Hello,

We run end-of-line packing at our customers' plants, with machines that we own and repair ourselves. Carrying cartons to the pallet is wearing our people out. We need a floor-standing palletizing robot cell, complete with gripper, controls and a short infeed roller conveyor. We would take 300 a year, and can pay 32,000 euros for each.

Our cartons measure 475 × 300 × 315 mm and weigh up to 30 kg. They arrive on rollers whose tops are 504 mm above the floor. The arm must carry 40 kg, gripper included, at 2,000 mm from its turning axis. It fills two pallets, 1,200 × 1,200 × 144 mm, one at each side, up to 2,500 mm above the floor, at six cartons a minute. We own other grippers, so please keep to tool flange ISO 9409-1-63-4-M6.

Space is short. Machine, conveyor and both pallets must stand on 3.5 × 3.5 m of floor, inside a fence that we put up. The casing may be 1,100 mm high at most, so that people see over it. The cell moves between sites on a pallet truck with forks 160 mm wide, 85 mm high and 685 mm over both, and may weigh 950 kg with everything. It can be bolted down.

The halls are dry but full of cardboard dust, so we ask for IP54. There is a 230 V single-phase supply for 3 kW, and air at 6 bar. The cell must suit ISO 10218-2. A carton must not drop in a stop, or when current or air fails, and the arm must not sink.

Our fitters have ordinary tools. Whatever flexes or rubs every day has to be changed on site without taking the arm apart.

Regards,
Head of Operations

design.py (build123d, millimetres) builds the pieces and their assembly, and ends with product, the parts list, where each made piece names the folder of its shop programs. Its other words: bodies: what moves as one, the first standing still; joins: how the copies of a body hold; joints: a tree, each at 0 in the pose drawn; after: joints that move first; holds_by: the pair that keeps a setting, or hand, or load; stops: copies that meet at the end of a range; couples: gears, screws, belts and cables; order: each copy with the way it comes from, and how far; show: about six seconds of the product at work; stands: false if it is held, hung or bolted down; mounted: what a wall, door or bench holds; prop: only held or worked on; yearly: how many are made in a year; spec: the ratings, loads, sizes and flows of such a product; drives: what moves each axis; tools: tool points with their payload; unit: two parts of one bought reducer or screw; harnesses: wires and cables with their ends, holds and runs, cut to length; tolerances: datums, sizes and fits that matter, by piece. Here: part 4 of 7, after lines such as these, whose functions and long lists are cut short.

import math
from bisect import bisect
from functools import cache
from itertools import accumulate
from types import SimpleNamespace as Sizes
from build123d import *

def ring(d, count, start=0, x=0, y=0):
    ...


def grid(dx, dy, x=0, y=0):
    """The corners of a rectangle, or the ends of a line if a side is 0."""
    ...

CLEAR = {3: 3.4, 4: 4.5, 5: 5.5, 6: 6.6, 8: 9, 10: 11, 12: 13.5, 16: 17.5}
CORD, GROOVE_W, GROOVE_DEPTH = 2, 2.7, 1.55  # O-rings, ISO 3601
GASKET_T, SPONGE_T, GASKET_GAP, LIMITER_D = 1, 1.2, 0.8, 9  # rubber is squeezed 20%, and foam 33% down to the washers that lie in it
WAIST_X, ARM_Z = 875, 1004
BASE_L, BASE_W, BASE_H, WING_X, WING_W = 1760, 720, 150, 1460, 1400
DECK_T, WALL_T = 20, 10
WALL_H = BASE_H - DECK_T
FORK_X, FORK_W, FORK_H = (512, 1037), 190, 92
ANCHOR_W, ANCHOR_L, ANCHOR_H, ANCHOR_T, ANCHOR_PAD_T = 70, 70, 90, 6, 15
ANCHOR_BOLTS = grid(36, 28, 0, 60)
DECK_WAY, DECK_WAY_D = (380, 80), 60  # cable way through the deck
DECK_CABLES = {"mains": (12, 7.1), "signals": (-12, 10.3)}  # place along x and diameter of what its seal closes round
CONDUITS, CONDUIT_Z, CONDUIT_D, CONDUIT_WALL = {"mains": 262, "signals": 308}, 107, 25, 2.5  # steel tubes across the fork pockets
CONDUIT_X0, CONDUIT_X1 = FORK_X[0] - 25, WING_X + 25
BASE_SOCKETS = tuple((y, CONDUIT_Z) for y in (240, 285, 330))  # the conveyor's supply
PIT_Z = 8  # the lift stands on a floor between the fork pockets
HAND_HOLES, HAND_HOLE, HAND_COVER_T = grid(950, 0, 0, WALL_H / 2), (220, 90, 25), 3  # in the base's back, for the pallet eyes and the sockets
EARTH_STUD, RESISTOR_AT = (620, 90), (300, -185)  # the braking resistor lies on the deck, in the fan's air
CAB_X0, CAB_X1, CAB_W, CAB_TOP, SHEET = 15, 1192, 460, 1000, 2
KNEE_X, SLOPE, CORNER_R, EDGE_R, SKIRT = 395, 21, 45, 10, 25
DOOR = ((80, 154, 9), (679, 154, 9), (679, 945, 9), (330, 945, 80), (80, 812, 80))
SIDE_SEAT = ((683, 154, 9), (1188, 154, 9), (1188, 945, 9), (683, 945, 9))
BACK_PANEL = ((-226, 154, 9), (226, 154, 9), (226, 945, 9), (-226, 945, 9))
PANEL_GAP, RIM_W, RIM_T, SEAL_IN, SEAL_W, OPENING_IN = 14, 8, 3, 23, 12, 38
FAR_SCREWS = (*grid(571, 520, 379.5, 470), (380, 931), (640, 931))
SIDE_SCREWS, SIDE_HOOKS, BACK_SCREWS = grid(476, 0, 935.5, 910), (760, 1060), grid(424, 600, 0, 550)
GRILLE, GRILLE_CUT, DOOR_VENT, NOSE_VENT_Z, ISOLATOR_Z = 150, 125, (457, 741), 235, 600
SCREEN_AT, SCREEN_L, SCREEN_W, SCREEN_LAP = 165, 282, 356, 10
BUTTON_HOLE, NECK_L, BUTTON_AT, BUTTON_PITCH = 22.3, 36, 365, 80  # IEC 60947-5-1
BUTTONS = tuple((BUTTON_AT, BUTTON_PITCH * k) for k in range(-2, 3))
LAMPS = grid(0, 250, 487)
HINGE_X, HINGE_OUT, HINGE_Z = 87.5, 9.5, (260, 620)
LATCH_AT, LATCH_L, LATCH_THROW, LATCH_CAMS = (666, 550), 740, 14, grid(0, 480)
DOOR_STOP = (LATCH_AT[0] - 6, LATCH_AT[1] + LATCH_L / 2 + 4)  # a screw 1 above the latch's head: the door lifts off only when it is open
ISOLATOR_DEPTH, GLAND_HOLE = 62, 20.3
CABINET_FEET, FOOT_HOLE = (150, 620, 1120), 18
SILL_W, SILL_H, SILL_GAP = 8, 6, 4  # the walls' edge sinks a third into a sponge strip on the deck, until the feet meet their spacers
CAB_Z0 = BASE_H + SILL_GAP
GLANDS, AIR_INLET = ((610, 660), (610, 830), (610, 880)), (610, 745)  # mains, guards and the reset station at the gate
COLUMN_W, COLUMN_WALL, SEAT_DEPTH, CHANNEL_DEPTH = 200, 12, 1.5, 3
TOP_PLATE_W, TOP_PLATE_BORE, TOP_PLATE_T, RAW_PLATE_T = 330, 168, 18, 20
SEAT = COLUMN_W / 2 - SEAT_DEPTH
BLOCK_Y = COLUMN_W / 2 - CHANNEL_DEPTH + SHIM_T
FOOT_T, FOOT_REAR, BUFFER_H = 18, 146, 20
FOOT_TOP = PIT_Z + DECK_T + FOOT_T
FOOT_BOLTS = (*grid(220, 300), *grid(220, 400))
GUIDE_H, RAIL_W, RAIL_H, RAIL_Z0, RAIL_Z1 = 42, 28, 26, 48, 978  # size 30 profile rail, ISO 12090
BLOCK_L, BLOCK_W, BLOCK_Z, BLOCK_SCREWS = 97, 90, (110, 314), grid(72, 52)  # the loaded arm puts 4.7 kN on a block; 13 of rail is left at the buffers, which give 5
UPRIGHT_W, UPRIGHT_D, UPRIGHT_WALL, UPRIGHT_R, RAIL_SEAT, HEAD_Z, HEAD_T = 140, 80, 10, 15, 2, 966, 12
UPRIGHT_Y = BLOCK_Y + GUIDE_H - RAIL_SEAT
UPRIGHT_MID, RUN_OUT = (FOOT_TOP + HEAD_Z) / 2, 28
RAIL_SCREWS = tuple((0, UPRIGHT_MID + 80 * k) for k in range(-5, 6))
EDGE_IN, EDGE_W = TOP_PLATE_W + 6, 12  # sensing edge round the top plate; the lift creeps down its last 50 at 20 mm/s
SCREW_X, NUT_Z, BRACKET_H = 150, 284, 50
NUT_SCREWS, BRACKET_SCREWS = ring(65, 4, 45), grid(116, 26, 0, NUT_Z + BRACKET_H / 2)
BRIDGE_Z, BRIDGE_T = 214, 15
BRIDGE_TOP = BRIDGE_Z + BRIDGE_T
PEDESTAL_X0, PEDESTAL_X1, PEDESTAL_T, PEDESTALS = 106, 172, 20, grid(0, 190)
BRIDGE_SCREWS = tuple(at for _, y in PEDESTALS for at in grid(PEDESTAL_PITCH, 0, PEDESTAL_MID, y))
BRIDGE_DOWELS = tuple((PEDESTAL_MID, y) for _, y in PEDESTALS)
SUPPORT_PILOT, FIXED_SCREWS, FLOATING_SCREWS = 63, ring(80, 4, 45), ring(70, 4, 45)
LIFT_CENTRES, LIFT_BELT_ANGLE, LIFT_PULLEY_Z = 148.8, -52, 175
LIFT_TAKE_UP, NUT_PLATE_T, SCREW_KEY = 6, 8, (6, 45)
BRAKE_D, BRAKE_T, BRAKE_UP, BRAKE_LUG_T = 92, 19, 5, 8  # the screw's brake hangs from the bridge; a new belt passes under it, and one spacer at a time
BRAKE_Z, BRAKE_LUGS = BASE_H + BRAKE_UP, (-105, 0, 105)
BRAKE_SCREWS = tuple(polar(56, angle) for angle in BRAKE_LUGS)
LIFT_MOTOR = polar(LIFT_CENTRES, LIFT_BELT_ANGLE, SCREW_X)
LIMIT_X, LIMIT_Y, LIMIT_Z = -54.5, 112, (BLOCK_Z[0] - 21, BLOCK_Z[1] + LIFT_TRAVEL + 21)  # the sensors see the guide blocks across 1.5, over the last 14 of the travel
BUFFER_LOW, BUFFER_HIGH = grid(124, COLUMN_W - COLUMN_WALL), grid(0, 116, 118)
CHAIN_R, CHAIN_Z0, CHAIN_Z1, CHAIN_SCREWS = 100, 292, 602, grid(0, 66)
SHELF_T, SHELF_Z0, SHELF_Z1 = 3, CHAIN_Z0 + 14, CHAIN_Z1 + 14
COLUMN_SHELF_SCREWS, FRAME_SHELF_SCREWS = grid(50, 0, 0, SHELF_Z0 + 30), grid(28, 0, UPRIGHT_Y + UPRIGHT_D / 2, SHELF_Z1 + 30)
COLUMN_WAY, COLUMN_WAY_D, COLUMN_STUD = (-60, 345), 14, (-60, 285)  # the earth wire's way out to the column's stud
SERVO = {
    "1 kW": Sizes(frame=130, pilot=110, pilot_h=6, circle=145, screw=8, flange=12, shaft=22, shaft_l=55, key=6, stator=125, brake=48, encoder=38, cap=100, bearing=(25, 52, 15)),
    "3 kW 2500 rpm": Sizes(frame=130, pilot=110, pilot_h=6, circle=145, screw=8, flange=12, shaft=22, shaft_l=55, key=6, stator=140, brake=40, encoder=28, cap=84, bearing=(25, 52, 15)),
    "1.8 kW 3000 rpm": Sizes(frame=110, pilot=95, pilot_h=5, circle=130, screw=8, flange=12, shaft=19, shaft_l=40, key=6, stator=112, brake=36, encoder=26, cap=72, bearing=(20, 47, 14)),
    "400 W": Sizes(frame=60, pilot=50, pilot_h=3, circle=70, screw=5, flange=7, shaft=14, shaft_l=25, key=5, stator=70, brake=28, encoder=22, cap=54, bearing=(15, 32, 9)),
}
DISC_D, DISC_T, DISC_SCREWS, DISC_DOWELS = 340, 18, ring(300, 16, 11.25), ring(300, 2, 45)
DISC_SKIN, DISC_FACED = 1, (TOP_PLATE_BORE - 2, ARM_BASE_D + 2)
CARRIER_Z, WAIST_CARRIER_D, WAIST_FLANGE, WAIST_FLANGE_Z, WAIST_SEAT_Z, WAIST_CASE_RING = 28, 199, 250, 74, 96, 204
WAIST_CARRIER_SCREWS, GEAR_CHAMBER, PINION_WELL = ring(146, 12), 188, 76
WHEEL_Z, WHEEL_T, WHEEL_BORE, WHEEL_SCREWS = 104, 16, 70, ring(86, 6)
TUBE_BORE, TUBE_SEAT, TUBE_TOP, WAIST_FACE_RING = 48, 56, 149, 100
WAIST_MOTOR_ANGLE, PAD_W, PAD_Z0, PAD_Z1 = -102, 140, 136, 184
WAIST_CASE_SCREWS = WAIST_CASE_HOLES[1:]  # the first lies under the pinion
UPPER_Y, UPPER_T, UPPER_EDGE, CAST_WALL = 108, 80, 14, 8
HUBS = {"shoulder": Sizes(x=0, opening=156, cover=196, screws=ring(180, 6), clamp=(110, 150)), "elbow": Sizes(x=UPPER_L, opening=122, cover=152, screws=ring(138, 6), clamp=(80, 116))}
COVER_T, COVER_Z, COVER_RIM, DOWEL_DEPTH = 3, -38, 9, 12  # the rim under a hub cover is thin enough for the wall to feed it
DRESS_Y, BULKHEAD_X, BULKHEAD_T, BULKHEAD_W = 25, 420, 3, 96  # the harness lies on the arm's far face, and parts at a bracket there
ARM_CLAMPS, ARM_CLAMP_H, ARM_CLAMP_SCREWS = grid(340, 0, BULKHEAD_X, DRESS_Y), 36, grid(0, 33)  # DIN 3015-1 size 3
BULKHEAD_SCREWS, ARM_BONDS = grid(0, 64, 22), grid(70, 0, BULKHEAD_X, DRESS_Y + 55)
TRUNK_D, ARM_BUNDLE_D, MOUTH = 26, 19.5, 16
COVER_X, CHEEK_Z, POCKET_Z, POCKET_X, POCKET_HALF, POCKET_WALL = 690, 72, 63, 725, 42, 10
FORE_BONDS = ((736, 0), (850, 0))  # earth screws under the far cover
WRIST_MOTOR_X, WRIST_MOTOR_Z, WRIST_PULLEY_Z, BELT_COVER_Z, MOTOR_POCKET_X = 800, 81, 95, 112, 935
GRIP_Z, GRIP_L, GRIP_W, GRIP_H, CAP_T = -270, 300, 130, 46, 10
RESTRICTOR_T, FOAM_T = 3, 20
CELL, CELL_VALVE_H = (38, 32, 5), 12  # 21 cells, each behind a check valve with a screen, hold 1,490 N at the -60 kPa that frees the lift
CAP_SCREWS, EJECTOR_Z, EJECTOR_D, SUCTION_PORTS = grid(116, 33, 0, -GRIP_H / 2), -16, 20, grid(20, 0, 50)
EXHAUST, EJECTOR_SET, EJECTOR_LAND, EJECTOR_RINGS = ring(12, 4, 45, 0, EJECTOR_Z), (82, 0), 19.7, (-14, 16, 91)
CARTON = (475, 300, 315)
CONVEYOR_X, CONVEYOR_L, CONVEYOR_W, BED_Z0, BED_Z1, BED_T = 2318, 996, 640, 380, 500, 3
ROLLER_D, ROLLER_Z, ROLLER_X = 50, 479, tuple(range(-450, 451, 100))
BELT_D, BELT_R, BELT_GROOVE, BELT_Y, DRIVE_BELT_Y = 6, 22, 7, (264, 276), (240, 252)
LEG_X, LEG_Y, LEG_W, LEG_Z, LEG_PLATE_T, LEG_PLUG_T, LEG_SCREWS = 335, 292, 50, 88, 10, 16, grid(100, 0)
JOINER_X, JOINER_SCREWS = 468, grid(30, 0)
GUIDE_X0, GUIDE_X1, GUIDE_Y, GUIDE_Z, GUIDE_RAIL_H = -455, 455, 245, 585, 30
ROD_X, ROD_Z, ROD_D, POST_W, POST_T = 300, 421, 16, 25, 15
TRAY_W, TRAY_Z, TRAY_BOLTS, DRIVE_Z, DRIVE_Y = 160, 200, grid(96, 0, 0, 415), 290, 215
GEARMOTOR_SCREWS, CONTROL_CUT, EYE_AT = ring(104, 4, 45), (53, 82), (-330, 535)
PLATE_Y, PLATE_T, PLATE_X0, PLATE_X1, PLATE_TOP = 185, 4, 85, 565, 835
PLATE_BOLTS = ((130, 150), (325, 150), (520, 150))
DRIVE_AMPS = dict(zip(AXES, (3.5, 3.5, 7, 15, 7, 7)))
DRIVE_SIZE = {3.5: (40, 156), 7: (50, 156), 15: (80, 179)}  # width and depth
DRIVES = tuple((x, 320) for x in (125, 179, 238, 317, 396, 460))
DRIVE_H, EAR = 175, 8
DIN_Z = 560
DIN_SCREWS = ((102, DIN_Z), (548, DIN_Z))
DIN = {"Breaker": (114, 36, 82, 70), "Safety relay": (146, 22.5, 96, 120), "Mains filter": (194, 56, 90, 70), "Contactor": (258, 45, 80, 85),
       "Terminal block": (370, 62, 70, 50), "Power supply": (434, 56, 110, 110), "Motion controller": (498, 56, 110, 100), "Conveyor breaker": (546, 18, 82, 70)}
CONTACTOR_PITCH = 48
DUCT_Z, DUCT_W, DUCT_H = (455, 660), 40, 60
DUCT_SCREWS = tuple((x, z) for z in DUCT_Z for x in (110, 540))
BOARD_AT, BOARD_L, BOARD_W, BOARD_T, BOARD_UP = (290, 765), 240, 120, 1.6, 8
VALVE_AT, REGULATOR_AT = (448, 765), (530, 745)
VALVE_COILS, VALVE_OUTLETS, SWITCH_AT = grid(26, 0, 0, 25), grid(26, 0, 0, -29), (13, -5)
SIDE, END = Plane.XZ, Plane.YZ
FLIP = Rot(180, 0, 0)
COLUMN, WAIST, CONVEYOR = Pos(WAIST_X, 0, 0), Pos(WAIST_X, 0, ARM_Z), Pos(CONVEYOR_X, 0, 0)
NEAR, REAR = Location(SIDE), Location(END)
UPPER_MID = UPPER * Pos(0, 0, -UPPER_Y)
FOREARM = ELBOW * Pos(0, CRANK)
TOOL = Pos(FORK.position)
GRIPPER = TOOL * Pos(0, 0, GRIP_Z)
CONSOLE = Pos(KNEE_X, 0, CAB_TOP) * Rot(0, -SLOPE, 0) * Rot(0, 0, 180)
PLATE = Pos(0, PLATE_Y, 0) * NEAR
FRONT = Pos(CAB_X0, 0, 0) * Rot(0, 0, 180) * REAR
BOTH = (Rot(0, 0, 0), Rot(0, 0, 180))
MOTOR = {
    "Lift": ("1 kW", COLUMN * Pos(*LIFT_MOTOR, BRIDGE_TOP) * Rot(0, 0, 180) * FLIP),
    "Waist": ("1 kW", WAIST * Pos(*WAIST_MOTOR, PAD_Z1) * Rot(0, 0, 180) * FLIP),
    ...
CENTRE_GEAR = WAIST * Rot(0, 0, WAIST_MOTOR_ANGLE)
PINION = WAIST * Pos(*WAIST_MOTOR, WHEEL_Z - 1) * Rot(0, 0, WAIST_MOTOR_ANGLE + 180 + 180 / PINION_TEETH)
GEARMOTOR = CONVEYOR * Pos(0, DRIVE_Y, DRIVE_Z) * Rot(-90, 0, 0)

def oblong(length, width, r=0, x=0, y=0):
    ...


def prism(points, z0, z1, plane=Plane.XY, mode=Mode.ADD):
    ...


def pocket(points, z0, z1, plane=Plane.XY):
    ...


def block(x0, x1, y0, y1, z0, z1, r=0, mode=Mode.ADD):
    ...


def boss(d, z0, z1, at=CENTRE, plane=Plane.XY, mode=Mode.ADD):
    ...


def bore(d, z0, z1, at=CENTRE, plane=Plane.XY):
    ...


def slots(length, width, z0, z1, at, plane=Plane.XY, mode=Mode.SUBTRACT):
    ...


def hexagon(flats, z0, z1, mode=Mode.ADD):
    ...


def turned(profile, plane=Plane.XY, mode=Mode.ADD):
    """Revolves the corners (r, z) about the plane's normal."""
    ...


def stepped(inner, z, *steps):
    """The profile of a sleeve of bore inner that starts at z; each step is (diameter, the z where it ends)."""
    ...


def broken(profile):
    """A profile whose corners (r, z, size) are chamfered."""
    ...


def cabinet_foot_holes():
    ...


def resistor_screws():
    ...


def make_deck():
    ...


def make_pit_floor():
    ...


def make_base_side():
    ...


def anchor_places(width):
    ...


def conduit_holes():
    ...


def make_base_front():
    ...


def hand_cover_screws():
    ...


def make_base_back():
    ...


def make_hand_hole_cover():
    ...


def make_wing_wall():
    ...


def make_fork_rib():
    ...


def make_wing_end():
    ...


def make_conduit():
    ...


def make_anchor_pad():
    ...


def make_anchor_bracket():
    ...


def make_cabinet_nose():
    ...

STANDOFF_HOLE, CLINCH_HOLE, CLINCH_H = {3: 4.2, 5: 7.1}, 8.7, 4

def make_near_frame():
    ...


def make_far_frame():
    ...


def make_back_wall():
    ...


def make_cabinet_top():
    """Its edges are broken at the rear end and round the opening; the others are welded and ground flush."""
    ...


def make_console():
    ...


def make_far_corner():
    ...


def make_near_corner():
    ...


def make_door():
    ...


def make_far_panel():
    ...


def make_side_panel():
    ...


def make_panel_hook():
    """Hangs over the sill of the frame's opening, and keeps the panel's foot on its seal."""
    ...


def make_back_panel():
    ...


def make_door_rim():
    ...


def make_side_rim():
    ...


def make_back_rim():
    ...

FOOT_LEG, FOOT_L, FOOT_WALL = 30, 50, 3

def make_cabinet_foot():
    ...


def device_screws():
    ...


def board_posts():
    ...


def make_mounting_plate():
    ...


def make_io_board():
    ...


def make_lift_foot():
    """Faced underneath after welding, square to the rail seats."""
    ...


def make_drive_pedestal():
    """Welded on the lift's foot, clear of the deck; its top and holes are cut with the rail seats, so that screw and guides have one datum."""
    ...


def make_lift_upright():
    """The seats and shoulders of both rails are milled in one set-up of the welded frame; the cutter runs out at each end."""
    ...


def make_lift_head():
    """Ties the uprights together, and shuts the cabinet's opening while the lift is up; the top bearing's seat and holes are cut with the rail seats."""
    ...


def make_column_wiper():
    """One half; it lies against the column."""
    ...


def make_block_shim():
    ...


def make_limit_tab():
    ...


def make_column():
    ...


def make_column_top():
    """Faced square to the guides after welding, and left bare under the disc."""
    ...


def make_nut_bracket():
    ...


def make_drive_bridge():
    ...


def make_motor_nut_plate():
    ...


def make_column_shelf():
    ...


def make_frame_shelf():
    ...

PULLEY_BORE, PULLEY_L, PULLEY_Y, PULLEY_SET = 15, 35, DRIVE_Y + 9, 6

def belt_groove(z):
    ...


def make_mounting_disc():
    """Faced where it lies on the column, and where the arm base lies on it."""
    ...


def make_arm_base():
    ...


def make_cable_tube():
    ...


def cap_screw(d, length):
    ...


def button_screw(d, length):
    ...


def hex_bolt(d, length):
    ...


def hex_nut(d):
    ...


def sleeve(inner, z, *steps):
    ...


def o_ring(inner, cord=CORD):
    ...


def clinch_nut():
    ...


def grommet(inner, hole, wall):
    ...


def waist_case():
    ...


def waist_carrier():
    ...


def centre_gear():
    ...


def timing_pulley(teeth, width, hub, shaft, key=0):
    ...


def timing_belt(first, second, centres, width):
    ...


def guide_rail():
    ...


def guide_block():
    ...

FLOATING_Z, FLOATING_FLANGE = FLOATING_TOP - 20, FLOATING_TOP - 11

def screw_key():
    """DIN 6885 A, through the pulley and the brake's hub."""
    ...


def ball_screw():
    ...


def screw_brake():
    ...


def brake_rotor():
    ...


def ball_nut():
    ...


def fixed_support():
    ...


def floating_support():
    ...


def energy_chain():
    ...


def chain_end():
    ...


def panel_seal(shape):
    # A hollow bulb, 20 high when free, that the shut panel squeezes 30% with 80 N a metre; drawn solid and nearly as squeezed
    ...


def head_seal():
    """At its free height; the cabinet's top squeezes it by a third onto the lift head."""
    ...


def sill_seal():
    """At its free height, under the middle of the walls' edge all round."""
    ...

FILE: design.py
def deck_grommet():
    # Its gel closes round each of the four sensor cables; they are drawn in one bore
    with BuildPart() as part:
        add(grommet(0, DECK_WAY_D, DECK_T))
        for x, d in DECK_CABLES.values():
            bore(d, -DECK_T, 2 * DECK_T, [(x, 0)])
    return part.part


def sensing_edge():
    """A hollow rubber profile, mitred into a frame: a finger that the top plate presses on it opens both stop channels."""
    with BuildPart() as part:
        prism(oblong(EDGE_IN + 2 * EDGE_W, EDGE_IN + 2 * EDGE_W, 8), HEAD_Z + HEAD_T, CAB_TOP + 2)
        pocket(oblong(EDGE_IN, EDGE_IN, 4), HEAD_Z, ARM_Z)
        fillet(part.faces().sort_by(Axis.Z)[-1].edges(), 3)
    return part.part


def hinge_frame_leaf():
    with BuildPart() as part:
        turned(stepped(0, 0, (8, 25), (4.9, 48)))
        prism([(0, -1), (13, -1), (13, HINGE_OUT), (9, HINGE_OUT), (9, 3), (0, 3)], 0, 24)
    return part.part


def hinge_door_leaf():
    with BuildPart() as part:
        boss(8, 25, 50)
        block(0, 13, HINGE_OUT - PANEL_GAP, -1, 25, 50)
        bore(5, 25, 51)
    return part.part


def latch_case():
    """A hex key reaches the worm in its head through the gap over the door."""
    end = LATCH_L / 2
    with BuildPart() as part:
        block(-8, 8, -end, end, 8, PANEL_GAP)
        block(-8, 8, end - 25, end, 0, 8)
        block(-5.05, 5.05, 30 - end, end - 30, 9.5, 12.6, mode=Mode.SUBTRACT)
        slots(5.2, LATCH_THROW + 6, 8, 9.5, [(0, y + LATCH_THROW / 2) for _, y in LATCH_CAMS])
        pocket(ring(4.6, 6, 0, 0, 3.3), -end, 8 - end, SIDE)
    return part.part


def latch_bolt():
    with BuildPart() as part:
        block(-5, 5, 30 - LATCH_L / 2, LATCH_L / 2 - 30 - LATCH_THROW, 9.55, 12.55)
        boss(5, 3.5, 9.55, LATCH_CAMS)
        boss(9, 1.5, 3.5, LATCH_CAMS)
    return part.part


@cache
def latch_keeper():
    """Its ramp draws the door the last 1.5 onto the seal."""
    with BuildPart() as part:
        block(-8, 8, -14, 8, 0, 5.5)
        pocket([(-5.5, 0), (8, 0), (8, 5), (3, 3.5), (-5.5, 3.5)], -5.2, 5.2, END)
        block(-3.1, 3.1, -3.5, 8, 0, 5.5, mode=Mode.SUBTRACT)
    return part.part


@cache
def grille(fan):
    with BuildPart() as part:
        prism(oblong(GRILLE, GRILLE, 4), 0, 9)
        slots(GRILLE - 12, 5, 9, 0, [(0, 11 * k - 60.5) for k in range(12)])
        prism(oblong(GRILLE_CUT - 0.4, GRILLE_CUT - 0.4, 2), 0.5, -20)
        prism(oblong(GRILLE_CUT + 1, 30), -SHEET - 0.1, -SHEET - 3)
        pocket(oblong(GRILLE_CUT - 5, GRILLE_CUT - 5), 0.5, -20)
        if fan:
            prism(oblong(122, 122, 5), -20, -45)
            turned(stepped(46, -20, (114, -42)), mode=Mode.SUBTRACT)
            bore(30, -42, -45, ring(80, 7))
    return part.part


def touch_screen():
    with BuildPart() as part:
        prism(oblong(SCREEN_L, SCREEN_W, 4), 0, 5)
        prism(oblong(SCREEN_L - 2 * SCREEN_LAP - 0.4, SCREEN_W - 2 * SCREEN_LAP - 0.4, 3), 0, -36)
        prism(oblong(60, SCREEN_W - 2 * SCREEN_LAP + 1), -SHEET - 0.1, -SHEET - 5)
        pocket(oblong(SCREEN_L - 11, SCREEN_W - 11, 3), 5, 2)
    return part.part


def screen_glass():
    with BuildPart() as part:
        prism(oblong(SCREEN_L - 14, SCREEN_W - 14, 2), 2, 5.5)
        pocket(oblong(228, 304), 5, 5.5)
    return part.part


@cache
def thin_nut(d):
    with BuildPart() as part:
        hexagon(d + 5, 0, 4)
        bore(d, 0, 4)
    return part.part


@cache
def push_button(cap, height):
    with BuildPart() as part:
        turned([(0, 0), (cap / 2, 0), (cap / 2, height - 1, 1), (cap / 2 - 3, height - 1), (cap / 2 - 3, height), (0, height)])
        boss(22, 0, -NECK_L)
    return part.part


def stop_button():
    with BuildPart() as part:
        turned([(0, 0), (15, 0), (15, 12), (10, 12), (10, 22), (20, 22), (20, 33, 5), (0, 36)])
        boss(22, 0, -NECK_L)
    return part.part


@cache
def lamp_base():
    with BuildPart() as part:
        boss(50, 0, 18)
        boss(22, 0, -NECK_L)
    return part.part


@cache
def lamp_dome():
    with BuildPart() as part:
        turned([(0, 18), (24, 18), (24, 48, 22), (0, 48)])
    return part.part


def isolator():
    with BuildPart() as part:
        prism(oblong(66, 66, 6), 0, 16)
        boss(62, 16, 24)
        boss(22, 0, -NECK_L)
    return part.part


def isolator_block():
    """The contacts, with the ring nut that draws them to the panel."""
    with BuildPart() as part:
        boss(34, -SHEET, -14)
        prism(oblong(48, 48, 4), -14, -ISOLATOR_DEPTH)
        bore(22, -SHEET, -NECK_L - 3)
    return part.part


def isolator_handle():
    with BuildPart() as part:
        boss(56, 24, 33)
        prism(oblong(12, 54, 4), 33, 47)
    return part.part

@cache
def gland(inner):
    with BuildPart() as part:
        turned(stepped(0, -12, (20, 0), (22, 22)))
        hexagon(24, 0, 5)
        bore(inner, -12, 22)
    return part.part


@cache
def panel_socket():
    with BuildPart() as part:
        turned(stepped(0, -18, (20, 0), (16, 12)))
        hexagon(24, 0, 5)
    return part.part


@cache
def bulkhead(thread, inner=0):
    """A feed-through with a mouth at each end."""
    with BuildPart() as part:
        boss(thread, -MOUTH, MOUTH)
        hexagon(thread + 4, 0, 4)
        if inner:
            bore(inner, -MOUTH, MOUTH)
    return part.part


@cache
def harness_clamp():
    # Both halves, their rubber insert and the cover plate as one
    with BuildPart() as part:
        prism(oblong(30, 50, 3), 0, ARM_CLAMP_H)
        turned([(0, -15), (ARM_BUNDLE_D / 2 + 2, -15), (ARM_BUNDLE_D / 2, -10), (ARM_BUNDLE_D / 2, 10), (ARM_BUNDLE_D / 2 + 2, 15), (0, 15)], END.shift_origin((0, 0, ARM_CLAMP_H / 2)), Mode.SUBTRACT)
        bore(CLEAR[6], 0, ARM_CLAMP_H, ARM_CLAMP_SCREWS)
    return part.part


@cache
def barrel_sensor(d, nose):
    with BuildPart() as part:
        boss(d, nose, nose - 45)
        hexagon(d + 5, 0, 4)
    return part.part


@cache
def tie_mount():
    with BuildPart() as part:
        prism(oblong(20, 20, 2), 0, 1.5)
        block(-5, 5, -3, 3, 1.5, 5)
        block(-3, 3, -3, 3, 1.5, 3.5, mode=Mode.SUBTRACT)
    return part.part


# Switchgear: the mounting plate's face is z = 0

def eared(width, height, screw=4):
    prism(oblong(width, height + 4 * EAR, 3), 0, 3)
    bore(CLEAR[screw], 0, 3, grid(0, height + 2 * EAR))


DRIVE_SOCKETS = {**{name: (0, 69 - 22 * k) for k, name in enumerate(("mains", "control", "safety", "in", "out"))}, "dump": (11, -44), "brake": (11, -70), "motor": (-9, -58)}


@cache
def servo_drive(amps):
    width, depth = DRIVE_SIZE[amps]
    fins = (width - 10) // 16
    with BuildPart() as part:
        eared(width, DRIVE_H)
        prism(oblong(width, DRIVE_H, 3), 3, depth - 3)
        slots(4, DRIVE_H, 8, 45, [(8 * k, 0) for k in range(-fins, fins + 1)])
        slots(min(42, width - 4), 16, depth - 3, depth, list(DRIVE_SOCKETS.values())[:5], mode=Mode.ADD)
        slots(12, 20, depth - 3, depth, [DRIVE_SOCKETS["dump"], DRIVE_SOCKETS["brake"]], mode=Mode.ADD)
        slots(16, 52, depth - 3, depth, [DRIVE_SOCKETS["motor"]], mode=Mode.ADD)
    return part.part


def braking_resistor():
    with BuildPart() as part:
        eared(40, DRIVE_H, 6)
        prism(oblong(40, DRIVE_H), 3, 40)
        slots(3, DRIVE_H, 36, 40, grid(20, 0))
    return part.part


def din_rail():
    half = [(13.5, 0), (13.5, 6.5), (17.5, 6.5), (17.5, 7.5), (12.5, 7.5), (12.5, 1)]
    with BuildPart() as part:
        prism(half + [(-y, z) for y, z in half[::-1]], PLATE_X0 + 10, PLATE_X1 - 10, END)  # EN 60715, 35 x 7.5
        bore(CLEAR[4], 0, 1, [(x, 0) for x, _ in DIN_SCREWS])
    return part.part


@cache
def din_device(name):
    _, width, height, depth = DIN[name]
    half = [(height / 2, 3), (height / 2, depth - 16), (22, depth - 16), (22, depth)]
    claw = [(17, 3), (17, 6.45), (17.55, 6.45), (17.55, 7.5)]
    with BuildPart() as part:
        prism(half + [(-y, z) for y, z in half[::-1]], -width / 2, width / 2, END)
        pocket(claw + [(-y, z) for y, z in claw[::-1]], -width / 2, width / 2, END)
    return part.part


@cache
def wiring_duct():
    with BuildPart() as part:
        block(PLATE_X0 + 10, PLATE_X1 - 10, -DUCT_W / 2, DUCT_W / 2, 0, DUCT_H)
        block(PLATE_X0, PLATE_X1, 2 - DUCT_W / 2, DUCT_W / 2 - 2, 2, DUCT_H, mode=Mode.SUBTRACT)
        slots(11, DUCT_W, 6, DUCT_H, [(x, 0) for x in range(PLATE_X0 + 29, PLATE_X1 - 15, 16)])
        bore(CLEAR[4], 0, 2, [(x, 0) for x, _ in DUCT_SCREWS[:2]])
    return part.part


def solenoid_valve():
    with BuildPart() as part:
        eared(26, 80)
        block(-25, 25, -40, 10, 3, 36, 2)
        for at in VALVE_COILS:
            prism(oblong(22, 30, 3, *at), 3, 44)
        boss(12, 0, 31, [(-20, 22)], END)
        boss(14, 36, 44, VALVE_OUTLETS)
        bore(5, 36, 28, [SWITCH_AT])
    return part.part


def air_regulator():
    with BuildPart() as part:
        eared(36, 80)
        block(-18, 18, -13, 15, 3, 41, 3)
        boss(26, -15, -40, [(0, 22)], SIDE)
        turned([(0, 13), (16, 13), (16, 42, 8), (0, 42)], SIDE.shift_origin((0, 0, 22)))
        boss(24, 41, 54)
    return part.part


# Gripper and conveyor

def ejector():
    with BuildPart() as part:
        turned(stepped(0, -20, (EJECTOR_LAND, -8), (14, 8), (EJECTOR_LAND, 25), (15, 75), (EJECTOR_LAND, 95)), END)
        for x in EJECTOR_RINGS:
            turned(oblong(2 * GROOVE_DEPTH, GROOVE_W, 0, EJECTOR_D / 2, x), END, Mode.SUBTRACT)
        turned([(0, -3), (2.5, -3), (2.5, 15), (0.9, 25), (0.9, 35), (4, 35), (4, 65), (2, 70), (6, 95), (0, 95)], END, Mode.SUBTRACT)
        bore(4, 0, EJECTOR_D)
        bore(6, 0, -EJECTOR_D, SUCTION_PORTS)
    return part.part


@cache
def cell_valve():
    # The ball shuts an uncovered cell down to a 0.5 bypass, 2 l/min; ball and screen are left out
    with BuildPart() as part:
        boss(5, -RESTRICTOR_T, 0)
        hexagon(8, 0, CELL_VALVE_H)
        bore(2, -RESTRICTOR_T, CELL_VALVE_H)
    return part.part


def carton():
    length, width, height = CARTON
    with BuildPart() as part:
        prism(oblong(length, width, 3), 0, -height)
        pocket(oblong(length - 10, width - 10), -5, 5 - height)
    return part.part


@cache
def roller_tube():
    with BuildPart() as part:
        turned(broken([(7.05, -285), (ROLLER_D / 2, -285, 2), (ROLLER_D / 2, 285, 2), (7.05, 285), (7.05, 230), (23.5, 230), (23.5, -265), (7.05, -265)]))
        for y in (*BELT_Y, *DRIVE_BELT_Y):
            belt_groove(y)
    return part.part


@cache
def roller_axle():
    half = CONVEYOR_W / 2 - BED_T
    with BuildPart() as part:
        turned(stepped(0, -half, (14, -288), (20, -285.1), (14, 285.1), (20, 288), (14, half)))
        for end in (1, -1):
            bore(8, end * half, end * (half - 16))
    return part.part


def gearmotor():
    with BuildPart() as part:
        prism(oblong(90, 90, 6), 0, -75)
        turned([(0, -75), (44, -75), (44, -165), (46, -165), (46, -200, 10), (0, -200)])
        turned(stepped(0, 0, (15.1, -10), (24, -20)), mode=Mode.SUBTRACT)
        bore(6, 0, -14, GEARMOTOR_SCREWS)
        bore(12, -200, -196, ring(52, 8))
    return part.part


def gearmotor_shaft():
    with BuildPart() as part:
        turned(stepped(0, -19.9, (23.9, -10.1), (PULLEY_BORE - 0.02, 38)))
        block(6.5, 9, -6, 6, 8, 38, mode=Mode.SUBTRACT)
    return part.part


def speed_controller():
    with BuildPart() as part:
        prism(oblong(60, 100, 3), 0, 8)
        prism(oblong(CONTROL_CUT[0] - 0.4, CONTROL_CUT[1] - 0.4, 2), 0, -95)
        prism(oblong(20, CONTROL_CUT[1] + 1), -BED_T - 0.1, -BED_T - 4)
        boss(18, 8, 22, [(0, 20)])
        prism(oblong(15, 22, 1, 0, -18), 8, 13)
    return part.part


@cache
def levelling_foot():
    with BuildPart() as part:
        turned([(0, 14), (48, 14), (48, 18), (22, 26), (14, 42), (8, 42), (8, LEG_Z + 35), (0, LEG_Z + 35)])
    return part.part


@cache
def guide_nut():
    with BuildPart() as part:
        block(-12, 12, -9, -3, -8.5, 8.5)
        bore(6, 3, 9, plane=SIDE)
    return part.part


PLUG_RIB = 0.04  # the plugs' fins as they lie bent over in the channel


@cache
def guide_end():
    with BuildPart() as part:
        prism([(0, -17), (14, -17), (34, -9), (70, -9, 3), (70, 9, 3), (34, 9), (14, 17), (0, 17)], 1, 16, SIDE)
        block(-25, 0, -11, -3, -9 - PLUG_RIB, 9 + PLUG_RIB)
    return part.part


def guide_cap():
    with BuildPart() as part:
        prism(oblong(16, 34, 2, -8), -3, 0, END)
        block(0, 10, -11, -3, -9 - PLUG_RIB, 9 + PLUG_RIB)
    return part.part


# Placing

def over(frame, points, z=0):
    return [frame * Pos(x, y, z) for x, y in points]


def under(frame, points, z=0):
    return [frame * Pos(x, y, z) * FLIP for x, y in points]


def both_sides(points, y):
    """Screws that go into the conveyor from both of its sides."""
    return over(CONVEYOR * NEAR, points, y) + under(CONVEYOR * NEAR, points, -y)


def panel_fixings(out):
    return under(NEAR, FAR_SCREWS, -CAB_W / 2 - out) + over(REAR, BACK_SCREWS, CAB_X1 + out)


def side_fixings(out):
    """The side panels hang on hooks, and are screwed at the top from inside, through the door and the back."""
    return under(NEAR, SIDE_SCREWS, CAB_W / 2 + out) + over(NEAR, SIDE_SCREWS, -CAB_W / 2 - out)


def motor_bearing(size):
    inner, outer, width = SERVO[size].bearing
    return sleeve(inner, 0, (outer, width))


def each(piece, places):
    return [place * piece for place in places]


SKIN_Y = CAB_W / 2 + PANEL_GAP
ANCHORS = [Pos(0, y) * BOTH[1] for y in anchor_places(BASE_W)] + [Pos(BASE_L, y) for y in anchor_places(WING_W)]
HINGES = [Pos(HINGE_X, -CAB_W / 2 - HINGE_OUT, z) for z in HINGE_Z]
LATCH = NEAR * Pos(*LATCH_AT, CAB_W / 2)
EARTHS = {  # what each stud is welded to
    "deck": ("Deck-1", Pos(*EARTH_STUD, BASE_H)),
    "cabinet": ("Cabinet nose-1", REAR * Pos(120, 380, CAB_X0 + SHEET)),
    "strap": ("Near frame-1", NEAR * Pos(98, 330, CAB_W / 2 - SHEET) * FLIP),
    "door": ("Door-1", NEAR * Pos(150, 540, SKIN_Y) * FLIP),
    "conveyor": ("Drive tray-1", CONVEYOR * Pos(50, -150, TRAY_Z + BED_T)),
    "trunk": ("Deck-1", Pos(EARTH_STUD[0], -EARTH_STUD[1], BASE_H)),
    "column": ("Column-1", COLUMN * REAR * Pos(*COLUMN_STUD, -COLUMN_W / 2) * FLIP),
    "far panel": ("Far panel-1", NEAR * Pos(530, 875, -SKIN_Y)),
    "far strap": ("Far frame-1", NEAR * Pos(425, 945, SHEET - CAB_W / 2)),
    "side 1 panel": ("Side panel-1", NEAR * Pos(1090, 780, SKIN_Y) * FLIP),
    "side 1 strap": ("Near frame-1", NEAR * Pos(1120, 935, CAB_W / 2 - SHEET) * FLIP),
    "side 2 panel": ("Side panel-2", NEAR * Pos(1090, 780, -SKIN_Y)),
    "side 2 strap": ("Far frame-1", NEAR * Pos(1120, 935, SHEET - CAB_W / 2)),
    "back panel": ("Back panel-1", REAR * Pos(-40, 800, CAB_X1 + PANEL_GAP) * FLIP),
    "back strap": ("Back wall-1", REAR * Pos(40, 935, CAB_X1 - SHEET) * FLIP),
}
STUDS = [place for _, place in EARTHS.values()]
BLOCKS = [COLUMN * r * Pos(0, 0, z) for r in BOTH for z in BLOCK_Z]
UPRIGHTS = [COLUMN * r * Pos(0, UPRIGHT_Y + UPRIGHT_D / 2) for r in (Pos(), Pos(0, 0, 2 * UPRIGHT_MID) * FLIP)]
RESISTOR = Pos(*RESISTOR_AT, BASE_H) * Rot(0, 0, -90)
LIMITS = [(LIMIT_Y, z) for z in LIMIT_Z]
SCREW, CHAIN_FIXED = COLUMN * Pos(SCREW_X, 0), COLUMN * Pos(-2 * CHAIN_R, 0)
LIFT_PULLEY = COLUMN * Pos(*LIFT_MOTOR, LIFT_PULLEY_Z) * BOTH[1]
WRIST_PULLEY = MOTOR["Wrist"][1] * Pos(0, 0, WRIST_PULLEY_Z - WRIST_MOTOR_Z)
ROTOR = {**{name: place for name, (_, place) in MOTOR.items()}, "Waist": PINION * Pos(0, 0, PAD_Z1 - WHEEL_Z + 1) * FLIP}
HUB_COVER = {joint: UPPER_MID * Pos(hub.x, 0, COVER_Z - GASKET_GAP - COVER_T) for joint, hub in HUBS.items()}
DOGS = {joint: UPPER_MID * Pos(hub.x, 0, UPPER_T / 2) for joint, hub in HUBS.items()}
FAR_FACE = UPPER_MID * Pos(0, 0, -UPPER_T / 2)
CLAMPS, BULKHEAD = under(FAR_FACE, ARM_CLAMPS), FAR_FACE * Pos(BULKHEAD_X, DRESS_Y) * FLIP
BONDS = dict(zip(("trunk", "arm", "forearm", "wrist"), under(FAR_FACE, ARM_BONDS) + under(FOREARM, FORE_BONDS, -POCKET_Z)))  # earth screws, on spots left bare
CHEEKS = [FOREARM, FOREARM * FLIP]
CAPS = [GRIPPER * r * REAR * Pos(0, 0, GRIP_L / 2 + GASKET_GAP) for r in BOTH]
LEGS, RODS, JOINERS = grid(2 * LEG_X, 2 * LEG_Y), grid(2 * ROD_X, 0, 0, ROD_Z), grid(0, -2 * LEG_Y, -JOINER_X)
ROLLERS = [CONVEYOR * Pos(x, 0, ROLLER_Z) * Rot(-90, 0, 0) for x in ROLLER_X]
DRIVE_RISE = ROLLER_Z - DRIVE_Z
DRIVE_BELTS = [GEARMOTOR * Pos(0, 0, y - DRIVE_Y) * Rot(0, 0, -math.degrees(math.atan2(DRIVE_RISE, x))) for x, y in zip(ROLLER_X[4:6], DRIVE_BELT_Y)]
DRIVE_PULLEY = GEARMOTOR * Pos(0, 0, PULLEY_Y - DRIVE_Y)
GUIDES = [CONVEYOR * r * Pos(0, GUIDE_Y, GUIDE_Z) for r in BOTH]
POSTS = [CONVEYOR * r * NEAR * Pos(x, 0, -GUIDE_Y - POST_T) for r in BOTH for x, _ in RODS]
UNDER_DECK = {"mains way": (395, 175, 90), "signals way": (360, 200, 90), "mains wing": (1580, CONDUITS["mains"] - 7, 0), "signals wing": (1580, CONDUITS["signals"], 0), "pallet": (1660, -150, -90)}
TIES = {  # what each tie mount sticks to; the cable runs along its x
    **{name: ("Deck-1", Plane(Pos(x, y, WALL_H) * Rot(0, 0, angle) * FLIP)) for name, (x, y, angle) in UNDER_DECK.items()},
    "brake": ("Deck-1", Plane(SCREW * Pos(45, -140, BASE_H) * Rot(0, 0, 90))),
    **{name: ("Lift upright-1", Plane((WAIST_X - UPRIGHT_W / 2, UPRIGHT_Y + UPRIGHT_D / 2, z), (0, 0, way), (-1, 0, 0))) for name, way, z in (("LOW", -1, 260), ("HIGH", 1, 800))},
    "lift": ("Lift upright-2", Plane((WAIST_X, -UPRIGHT_Y - UPRIGHT_D, 500), (1, 0, 0), (0, -1, 0))),
    **{name: ("Far frame-1", Plane((x, CAB_W / 2 - SHEET, z), (0, 0, -1), (0, -1, 0))) for name, x, z in (("pillar", 700, 560), ("pillar foot", 700, 300), ("earth", 655, 330), ("pillar mains", 678, 330))},
    "lift pillar": ("Near frame-1", Plane((685, SHEET - CAB_W / 2, 490), (1, 0, 0), (0, 1, 0))),
    "fan": ("Cabinet nose-1", Plane((CAB_X0 + SHEET, 35, 450), (0, 0, -1), (1, 0, 0))),
    "buttons": ("Console-1", Plane(CONSOLE * Pos(BUTTON_AT - 45, -130, -SHEET) * Rot(0, 0, 90) * FLIP)),
    "edge": ("Cabinet top-1", Plane(Pos(520, 60, CAB_TOP - SHEET) * FLIP)),
    "leg": ("Leg-2", Plane((CONVEYOR_X - LEG_X, LEG_Y + LEG_W / 2, 260), (0, 0, 1), (0, 1, 0))),
    **{name: ("Forearm-1", Plane(FOREARM * Pos(855, y, -POCKET_Z) * FLIP)) for name, y in (("wires", -20), ("hose", 20))},
    "tool wires": ("Tool motor stator-1", Plane(TOOL * Pos(0, SERVO["400 W"].frame / 2, 8) * Rot(-90, 0, 0) * Rot(0, 0, -90))),
}
EYE = CONVEYOR * NEAR * Pos(*EYE_AT, 12 - CONVEYOR_W / 2)

if __name__ == "__main__":
    assembly = Compound(children=[
        Pos(0, 0, WALL_H) * make_deck(),  # Deck-1
        *each(make_base_side(), [NEAR * Pos(0, 0, z) for z in (BASE_W / 2 - WALL_T, -BASE_W / 2)]),  # Base side
        REAR * make_base_front(),  # Base front-1
        REAR * Pos(0, 0, BASE_L - WALL_T) * make_base_back(),  # Base back-1
        REAR * Pos(0, 0, WING_X) * make_wing_wall(),  # Wing wall-1
        *each(make_fork_rib(), [REAR * Pos(0, 0, x + dx) for x in FORK_X for dx in (-WALL_T, FORK_W)]),  # Fork rib
        *each(make_wing_end(), [NEAR * Pos((WING_X + BASE_L) / 2, 0, z) for z in (WING_W / 2 - WALL_T, -WING_W / 2)]),  # Wing end
        COLUMN * Pos(0, 0, PIT_Z) * make_pit_floor(),  # Pit floor-1
        *each(make_conduit(), over(REAR, conduit_holes()[1])),  # Conduit
        *each(sleeve(16, -10, (CONDUIT_D - 2 * CONDUIT_WALL, 0), (CONDUIT_D, 3)), under(REAR, conduit_holes()[1], CONDUIT_X0) + over(REAR, conduit_holes()[1], CONDUIT_X1)),  # Conduit bush
        *each(make_anchor_pad(), [a * REAR for a in ANCHORS]),  # Anchor pad
        *each(make_anchor_bracket(), [a * Pos(ANCHOR_PAD_T, 0) for a in ANCHORS]),  # Anchor bracket
        *each(hex_bolt(10, 20), [p for a in ANCHORS for p in over(a * REAR, ANCHOR_BOLTS, ANCHOR_PAD_T + ANCHOR_T)]),  # Anchor bracket bolt
        REAR * Pos(*BASE_SOCKETS[0], BASE_L) * panel_socket(),  # Supply socket-1
        *each(panel_socket(), over(REAR, BASE_SOCKETS[1:], BASE_L)),  # Signal socket
        *each(thin_nut(20), under(REAR, BASE_SOCKETS, BASE_L - WALL_T)),  # Socket nut
        *each(make_hand_hole_cover(), over(REAR, HAND_HOLES, BASE_L)),  # Hand hole cover
        *each(button_screw(6, 12), over(REAR, hand_cover_screws(), BASE_L + HAND_COVER_T)),  # Hand hole screw
        Pos() * make_cabinet_nose(),  # Cabinet nose-1
        NEAR * Pos(0, 0, CAB_W / 2 - SHEET) * make_near_frame(),  # Near frame-1
        NEAR * Pos(0, 0, -CAB_W / 2) * make_far_frame(),  # Far frame-1
        REAR * Pos(0, 0, CAB_X1 - SHEET) * make_back_wall(),  # Back wall-1
        Pos(KNEE_X, 0, CAB_TOP) * make_cabinet_top(),  # Cabinet top-1
        CONSOLE * make_console(),  # Console-1
        Pos() * make_far_corner(),  # Far corner-1
        Pos() * make_near_corner(),  # Near corner-1
        *each(make_cabinet_foot(), [Pos(x, 0, CAB_Z0) * r * Pos(0, SHEET - CAB_W / 2) for r in BOTH for x in CABINET_FEET]),  # Cabinet foot
        Pos(0, 0, BASE_H) * sill_seal(),  # Sill seal-1
        *each(sleeve(8.4, 0, (21, SILL_GAP)), over(Pos(), cabinet_foot_holes(), BASE_H)),  # Cabinet spacer
        *each(cap_screw(8, 20), over(Pos(), cabinet_foot_holes(), CAB_Z0 + FOOT_WALL)),  # Cabinet screw
        *each(sleeve(0, 0, (8, 20)), STUDS),  # Earth stud
        *each(sleeve(8.4, 0, (15, 2.4)), STUDS),  # Earth lock washer
        *each(hex_nut(8), [place * Pos(0, 0, 2.4) for place in STUDS]),  # Earth nut
        Pos(*DECK_WAY, WALL_H) * deck_grommet(),  # Deck grommet-1
        NEAR * Pos(0, 0, SKIN_Y) * make_door(),  # Door-1
        *each(make_door_rim(), [NEAR * Pos(0, 0, z) for z in (SKIN_Y - RIM_W, -SKIN_Y)]),  # Door rim
        NEAR * Pos(0, 0, -SKIN_Y - SHEET) * make_far_panel(),  # Far panel-1
        *each(make_side_panel(), [NEAR * Pos(0, 0, z) for z in (SKIN_Y, -SKIN_Y - SHEET)]),  # Side panel
        *each(make_side_rim(), [NEAR * Pos(0, 0, z) for z in (SKIN_Y - RIM_W, -SKIN_Y)]),  # Side rim
        *each(make_panel_hook(), [Pos(x, 0) * r for r in BOTH[::-1] for x in SIDE_HOOKS]),  # Panel hook
        REAR * Pos(0, 0, CAB_X1 + PANEL_GAP) * make_back_panel(),  # Back panel-1
        REAR * Pos(0, 0, CAB_X1 + PANEL_GAP - RIM_W) * make_back_rim(),  # Back rim-1
        *each(panel_seal(DOOR), [NEAR * Pos(0, 0, z) for z in (CAB_W / 2, -SKIN_Y)]),  # Door seal
        *each(panel_seal(SIDE_SEAT), [NEAR * Pos(0, 0, z) for z in (CAB_W / 2, -SKIN_Y)]),  # Side seal
        REAR * Pos(0, 0, CAB_X1) * panel_seal(BACK_PANEL),  # Back seal-1
        *each(sleeve(5, 0, (STANDOFF_HOLE[5], SHEET + PANEL_GAP)), panel_fixings(-SHEET)),  # Panel standoff
        *each(button_screw(5, 10), panel_fixings(PANEL_GAP + SHEET)),  # Panel screw
        *each(sleeve(6, -PANEL_GAP, (10, 0)), side_fixings(0)),  # Side panel bush
        *each(button_screw(6, 12), side_fixings(-SHEET)),  # Side panel screw
        *each(hinge_frame_leaf(), HINGES),  # Hinge frame leaf
        *each(hinge_door_leaf(), HINGES),  # Hinge door leaf
        LATCH * latch_case(),  # Latch case-1
        LATCH * latch_bolt(),  # Latch bolt-1
        *each(latch_keeper(), over(LATCH, LATCH_CAMS)),  # Latch keeper
        NEAR * Pos(*DOOR_STOP, CAB_W / 2 - SHEET) * FLIP * clinch_nut(),  # Door stop nut-1
        NEAR * Pos(*DOOR_STOP, CAB_W / 2 - SHEET - CLINCH_H) * FLIP * cap_screw(6, 16),  # Door stop screw-1
        NEAR * Pos(*DOOR_VENT, SKIN_Y + SHEET) * grille(False),  # Door grille-1
        FRONT * Pos(0, NOSE_VENT_Z) * grille(True),  # Filter fan-1
        CONSOLE * Pos(SCREEN_AT, 0) * touch_screen(),  # Touch screen-1
        CONSOLE * Pos(SCREEN_AT, 0) * screen_glass(),  # Screen glass-1
        CONSOLE * Pos(*BUTTONS[0]) * stop_button(),  # Stop button-1
        CONSOLE * Pos(*BUTTONS[1]) * push_button(30, 14),  # Halt button-1
        *each(push_button(25, 4), over(CONSOLE, BUTTONS[2:])),  # Console button
        *each(thin_nut(22), under(CONSOLE, BUTTONS, -SHEET)),  # Button nut
        Pos(*LAMPS[0], CAB_TOP) * lamp_base(),  # Green lamp base-1
        Pos(*LAMPS[1], CAB_TOP) * lamp_base(),  # Red lamp base-1
        *each(thin_nut(22), under(Pos(), LAMPS, CAB_TOP - SHEET)),  # Lamp nut
        Pos(*LAMPS[0], CAB_TOP) * lamp_dome(),  # Green lamp-1
        Pos(*LAMPS[1], CAB_TOP) * lamp_dome(),  # Red lamp-1
        FRONT * Pos(0, ISOLATOR_Z) * isolator(),  # Isolator-1
        FRONT * Pos(0, ISOLATOR_Z) * isolator_block(),  # Isolator block-1
        FRONT * Pos(0, ISOLATOR_Z) * isolator_handle(),  # Isolator handle-1
        *each(gland(8.5), under(NEAR, GLANDS[:2], -SKIN_Y - SHEET)),  # Cable gland
        NEAR * Pos(*GLANDS[2], -SKIN_Y - SHEET) * FLIP * gland(6),  # Reset gland-1
        NEAR * Pos(*AIR_INLET, -SKIN_Y - SHEET) * FLIP * gland(5.5),  # Air inlet-1
        *each(thin_nut(20), over(NEAR, (*GLANDS, AIR_INLET), -SKIN_Y)),  # Gland nut
        Pos() * make_mounting_plate(),  # Mounting plate-1
        *each(cap_screw(8, 20), over(Pos(), PLATE_BOLTS, BASE_H + PLATE_T)),  # Mounting plate screw
        PLATE * Pos(*DRIVES[0]) * servo_drive(DRIVE_AMPS["Tool"]),  # Tool servo drive-1
        PLATE * Pos(*DRIVES[1]) * servo_drive(DRIVE_AMPS["Wrist"]),  # Wrist servo drive-1
        PLATE * Pos(*DRIVES[2]) * servo_drive(DRIVE_AMPS["Elbow"]),  # Elbow servo drive-1
        PLATE * Pos(*DRIVES[3]) * servo_drive(DRIVE_AMPS["Shoulder"]),  # Shoulder servo drive-1
        PLATE * Pos(*DRIVES[4]) * servo_drive(DRIVE_AMPS["Waist"]),  # Waist servo drive-1
        PLATE * Pos(*DRIVES[5]) * servo_drive(DRIVE_AMPS["Lift"]),  # Lift servo drive-1
        RESISTOR * braking_resistor(),  # Braking resistor-1
        *each(cap_screw(6, 16), over(Pos(), resistor_screws(), BASE_H + 3)),  # Resistor screw
        PLATE * Pos(0, DIN_Z) * din_rail(),  # DIN rail-1
        PLATE * Pos(DIN["Breaker"][0], DIN_Z) * din_device("Breaker"),  # Breaker-1
        PLATE * Pos(DIN["Safety relay"][0], DIN_Z) * din_device("Safety relay"),  # Safety relay-1
        PLATE * Pos(DIN["Mains filter"][0], DIN_Z) * din_device("Mains filter"),  # Mains filter-1
        *each(din_device("Contactor"), over(PLATE, [(DIN["Contactor"][0] + CONTACTOR_PITCH * k, DIN_Z) for k in (0, 1)])),  # Contactor
        PLATE * Pos(DIN["Terminal block"][0], DIN_Z) * din_device("Terminal block"),  # Terminal block-1
        PLATE * Pos(DIN["Power supply"][0], DIN_Z) * din_device("Power supply"),  # Power supply-1
        PLATE * Pos(DIN["Motion controller"][0], DIN_Z) * din_device("Motion controller"),  # Motion controller-1
        PLATE * Pos(DIN["Conveyor breaker"][0], DIN_Z) * din_device("Conveyor breaker"),  # Conveyor breaker-1
        *each(wiring_duct(), [PLATE * Pos(0, z) for z in DUCT_Z]),  # Wiring duct
        *each(button_screw(4, 8), over(PLATE, device_screws(), 3)),  # Device screw
        *each(button_screw(4, 6), over(PLATE, DIN_SCREWS, 1) + over(PLATE, DUCT_SCREWS, 2)),  # Duct screw
        *each(sleeve(3, 0, (STANDOFF_HOLE[3], PLATE_T + BOARD_UP)), over(PLATE, board_posts(), -PLATE_T)),  # Board standoff
        PLATE * Pos(*BOARD_AT, BOARD_UP) * make_io_board(),  # IO board-1
        *each(cap_screw(3, 6), over(PLATE, board_posts(), BOARD_UP + BOARD_T)),  # Board screw
        PLATE * Pos(*VALVE_AT) * solenoid_valve(),  # Vacuum valve-1
        PLATE * Pos(*VALVE_AT) * Pos(*SWITCH_AT, 36) * sleeve(0, -5, (5, 0), (16, 25)),  # Vacuum switch-1
        PLATE * Pos(*REGULATOR_AT) * air_regulator(),  # Air regulator-1
        COLUMN * Pos(0, 0, FOOT_TOP - FOOT_T) * make_lift_foot(),  # Lift foot-1
        *each(make_lift_upright(), UPRIGHTS),  # Lift upright
        *each(make_drive_pedestal(), over(COLUMN, PEDESTALS)),  # Drive pedestal
        COLUMN * Pos(0, 0, HEAD_Z) * make_lift_head(),  # Lift head-1
        *each(make_column_wiper(), [COLUMN * r * Pos(0, 0, HEAD_Z + HEAD_T) for r in BOTH]),  # Column wiper
        COLUMN * head_seal(),  # Head seal-1
        COLUMN * sensing_edge(),  # Sensing edge-1
        *each(make_limit_tab(), [COLUMN * REAR * Pos(0, z, LIMIT_X - 3) for z in LIMIT_Z]),  # Limit tab
        *each(barrel_sensor(12, 34), under(COLUMN * REAR, LIMITS, LIMIT_X - 3)),  # Limit sensor
        *each(thin_nut(12), over(COLUMN * REAR, LIMITS, LIMIT_X)),  # Limit sensor nut
        *each(cap_screw(16, 40), over(COLUMN, FOOT_BOLTS, FOOT_TOP)),  # Lift foot screw
        *each(guide_rail(), [COLUMN * r for r in BOTH]),  # Guide rail
        *each(cap_screw(8, 25), [p for r in BOTH for p in over(COLUMN * r * NEAR, RAIL_SCREWS, 14 - BLOCK_Y - GUIDE_H)]),  # Rail screw
        COLUMN * make_column(),  # Column-1

        WAIST * Pos(0, 0, -TOP_PLATE_T) * make_column_top(),  # Column top-1
        *each(make_block_shim(), [b * NEAR * Pos(0, 0, -BLOCK_Y) for b in BLOCKS]),  # Block shim
        *each(guide_block(), BLOCKS),  # Guide block
        *each(cap_screw(8, 25), [p for b in BLOCKS for p in under(b * NEAR, BLOCK_SCREWS, -BLOCK_Y - 16)]),  # Block screw
        COLUMN * make_nut_bracket(),  # Nut bracket-1
        *each(cap_screw(10, 35), over(COLUMN * REAR, BRACKET_SCREWS, SEAT + 25)),  # Nut bracket screw
        SCREW * ball_nut(),  # Ball nut-1
        SCREW * ball_screw(),  # Ball screw-1
        SCREW * sleeve(25, BRIDGE_Z - 10, (38, BRIDGE_Z - 0.05)),  # Screw locknut-1
        *each(cap_screw(8, 30), under(SCREW, NUT_SCREWS, NUT_Z - 12)),  # Ball nut screw
        SCREW * fixed_support(),  # Fixed support-1
        *each(cap_screw(8, 30), over(SCREW, FIXED_SCREWS, BRIDGE_TOP + 15)),  # Fixed support screw
        SCREW * floating_support(),  # Floating support-1
        *each(cap_screw(6, 20), under(SCREW, FLOATING_SCREWS, FLOATING_FLANGE)),  # Floating support screw
        COLUMN * Pos(0, 0, BRIDGE_Z) * make_drive_bridge(),  # Drive bridge-1
        COLUMN * Pos(*LIFT_MOTOR, BRIDGE_Z - NUT_PLATE_T) * make_motor_nut_plate(),  # Motor nut plate-1
        *each(sleeve(0, 0, (8, 30)), over(COLUMN, BRIDGE_DOWELS, BRIDGE_TOP - 30)),  # Bridge dowel
        *each(cap_screw(10, 35), over(COLUMN, BRIDGE_SCREWS, BRIDGE_TOP)),  # Bridge screw
        SCREW * Pos(0, 0, LIFT_PULLEY_Z) * timing_pulley(48, 15, 10, 20, 6),  # Screw pulley-1
        SCREW * screw_key(),  # Screw pulley key-1
        SCREW * REAR * Pos(0, LIFT_PULLEY_Z + 23, 20.5) * sleeve(0, -8, (4, 0)),  # Screw pulley set screw-1
        SCREW * Pos(0, 0, BRAKE_Z) * screw_brake(),  # Screw brake-1
        SCREW * Pos(0, 0, BRAKE_Z) * brake_rotor(),  # Screw brake rotor-1
        *each(sleeve(6.4, 0, (11, BRIDGE_Z - BRAKE_Z - BRAKE_T)), over(SCREW, BRAKE_SCREWS, BRAKE_Z + BRAKE_T)),  # Brake spacer
        *each(cap_screw(6, 65), over(SCREW, BRAKE_SCREWS, BRIDGE_TOP)),  # Brake screw
        LIFT_PULLEY * timing_pulley(24, 15, 10, 22, 6),  # Lift pulley-1
        LIFT_PULLEY * REAR * Pos(0, 23, 18.5) * sleeve(0, -5, (4, 0)),  # Lift pulley set screw-1
        SCREW * Pos(0, 0, LIFT_PULLEY_Z) * Rot(0, 0, LIFT_BELT_ANGLE) * timing_belt(48, 24, LIFT_CENTRES, 15),  # Lift belt-1
        *each(sleeve(0, -10, (6, 0), (30, BUFFER_H)), over(COLUMN, BUFFER_LOW, FOOT_TOP)),  # Lower buffer
        *each(sleeve(0, -10, (6, 0), (30, 32)), under(COLUMN, BUFFER_HIGH, HEAD_Z)),  # Upper buffer
        COLUMN * make_column_shelf(),  # Column shelf-1
        *each(clinch_nut(), over(COLUMN * REAR, COLUMN_SHELF_SCREWS, COLUMN_WALL + SHELF_T - COLUMN_W / 2)),  # Column shelf nut
        *each(button_screw(6, 20), under(COLUMN * REAR, COLUMN_SHELF_SCREWS, -COLUMN_W / 2)),  # Column shelf screw
        COLUMN * make_frame_shelf(),  # Frame shelf-1
        *each(cap_screw(6, 12), under(COLUMN * REAR, FRAME_SHELF_SCREWS, -UPRIGHT_W / 2 - SHELF_T)),  # Frame shelf screw
        COLUMN * energy_chain(),  # Energy chain-1
        CHAIN_FIXED * Pos(0, 0, CHAIN_Z1) * chain_end(),  # Fixed end bracket-1
        COLUMN * Pos(0, 0, CHAIN_Z0) * chain_end(),  # Moving end bracket-1
        *each(cap_screw(5, 16), over(CHAIN_FIXED, CHAIN_SCREWS, SHELF_Z1 + SHELF_T) + over(COLUMN, CHAIN_SCREWS, SHELF_Z0 + SHELF_T)),  # End bracket screw
        *each(grommet(TRUNK_D, 36, SHELF_T), [CHAIN_FIXED * Pos(0, 0, SHELF_Z1), COLUMN * Pos(0, 0, SHELF_Z0)]),  # Trunk grommet
        COLUMN * REAR * Pos(*COLUMN_WAY, -COLUMN_W / 2) * sleeve(7.3, -3, (COLUMN_WAY_D + 7, 0), (COLUMN_WAY_D, COLUMN_WALL + 1)),  # Column grommet-1
        WAIST * make_mounting_disc(),  # Mounting disc-1
        *each(cap_screw(12, 35), over(WAIST, DISC_SCREWS, DISC_T + DISC_SKIN)),  # Disc screw
        *each(sleeve(0, 0, (10, 30)), over(WAIST, DISC_DOWELS, -16)),  # Disc dowel
        WAIST * make_arm_base(),  # Arm base-1
        WAIST * make_cable_tube(),  # Cable tube-1
        WAIST * waist_carrier(),  # Waist carrier-1
        WAIST * waist_case(),  # Waist pin ring-1
        CENTRE_GEAR * centre_gear(),  # Waist centre gear-1
        *each(cap_screw(12, 45), under(WAIST, WAIST_CARRIER_SCREWS, -DISC_SKIN)),  # Waist carrier screw
        *each(cap_screw(8, 30), under(WAIST, WAIST_CASE_SCREWS, WAIST_FLANGE_Z + 9)),  # Waist case screw
        WAIST * Pos(0, 0, WAIST_SEAT_Z - GROOVE_DEPTH / 2) * o_ring(WAIST_CASE_RING),  # Waist O-ring-1
        WAIST * Pos(0, 0, CARRIER_Z + GROOVE_DEPTH / 2) * o_ring(WAIST_FACE_RING),  # Waist face O-ring-1
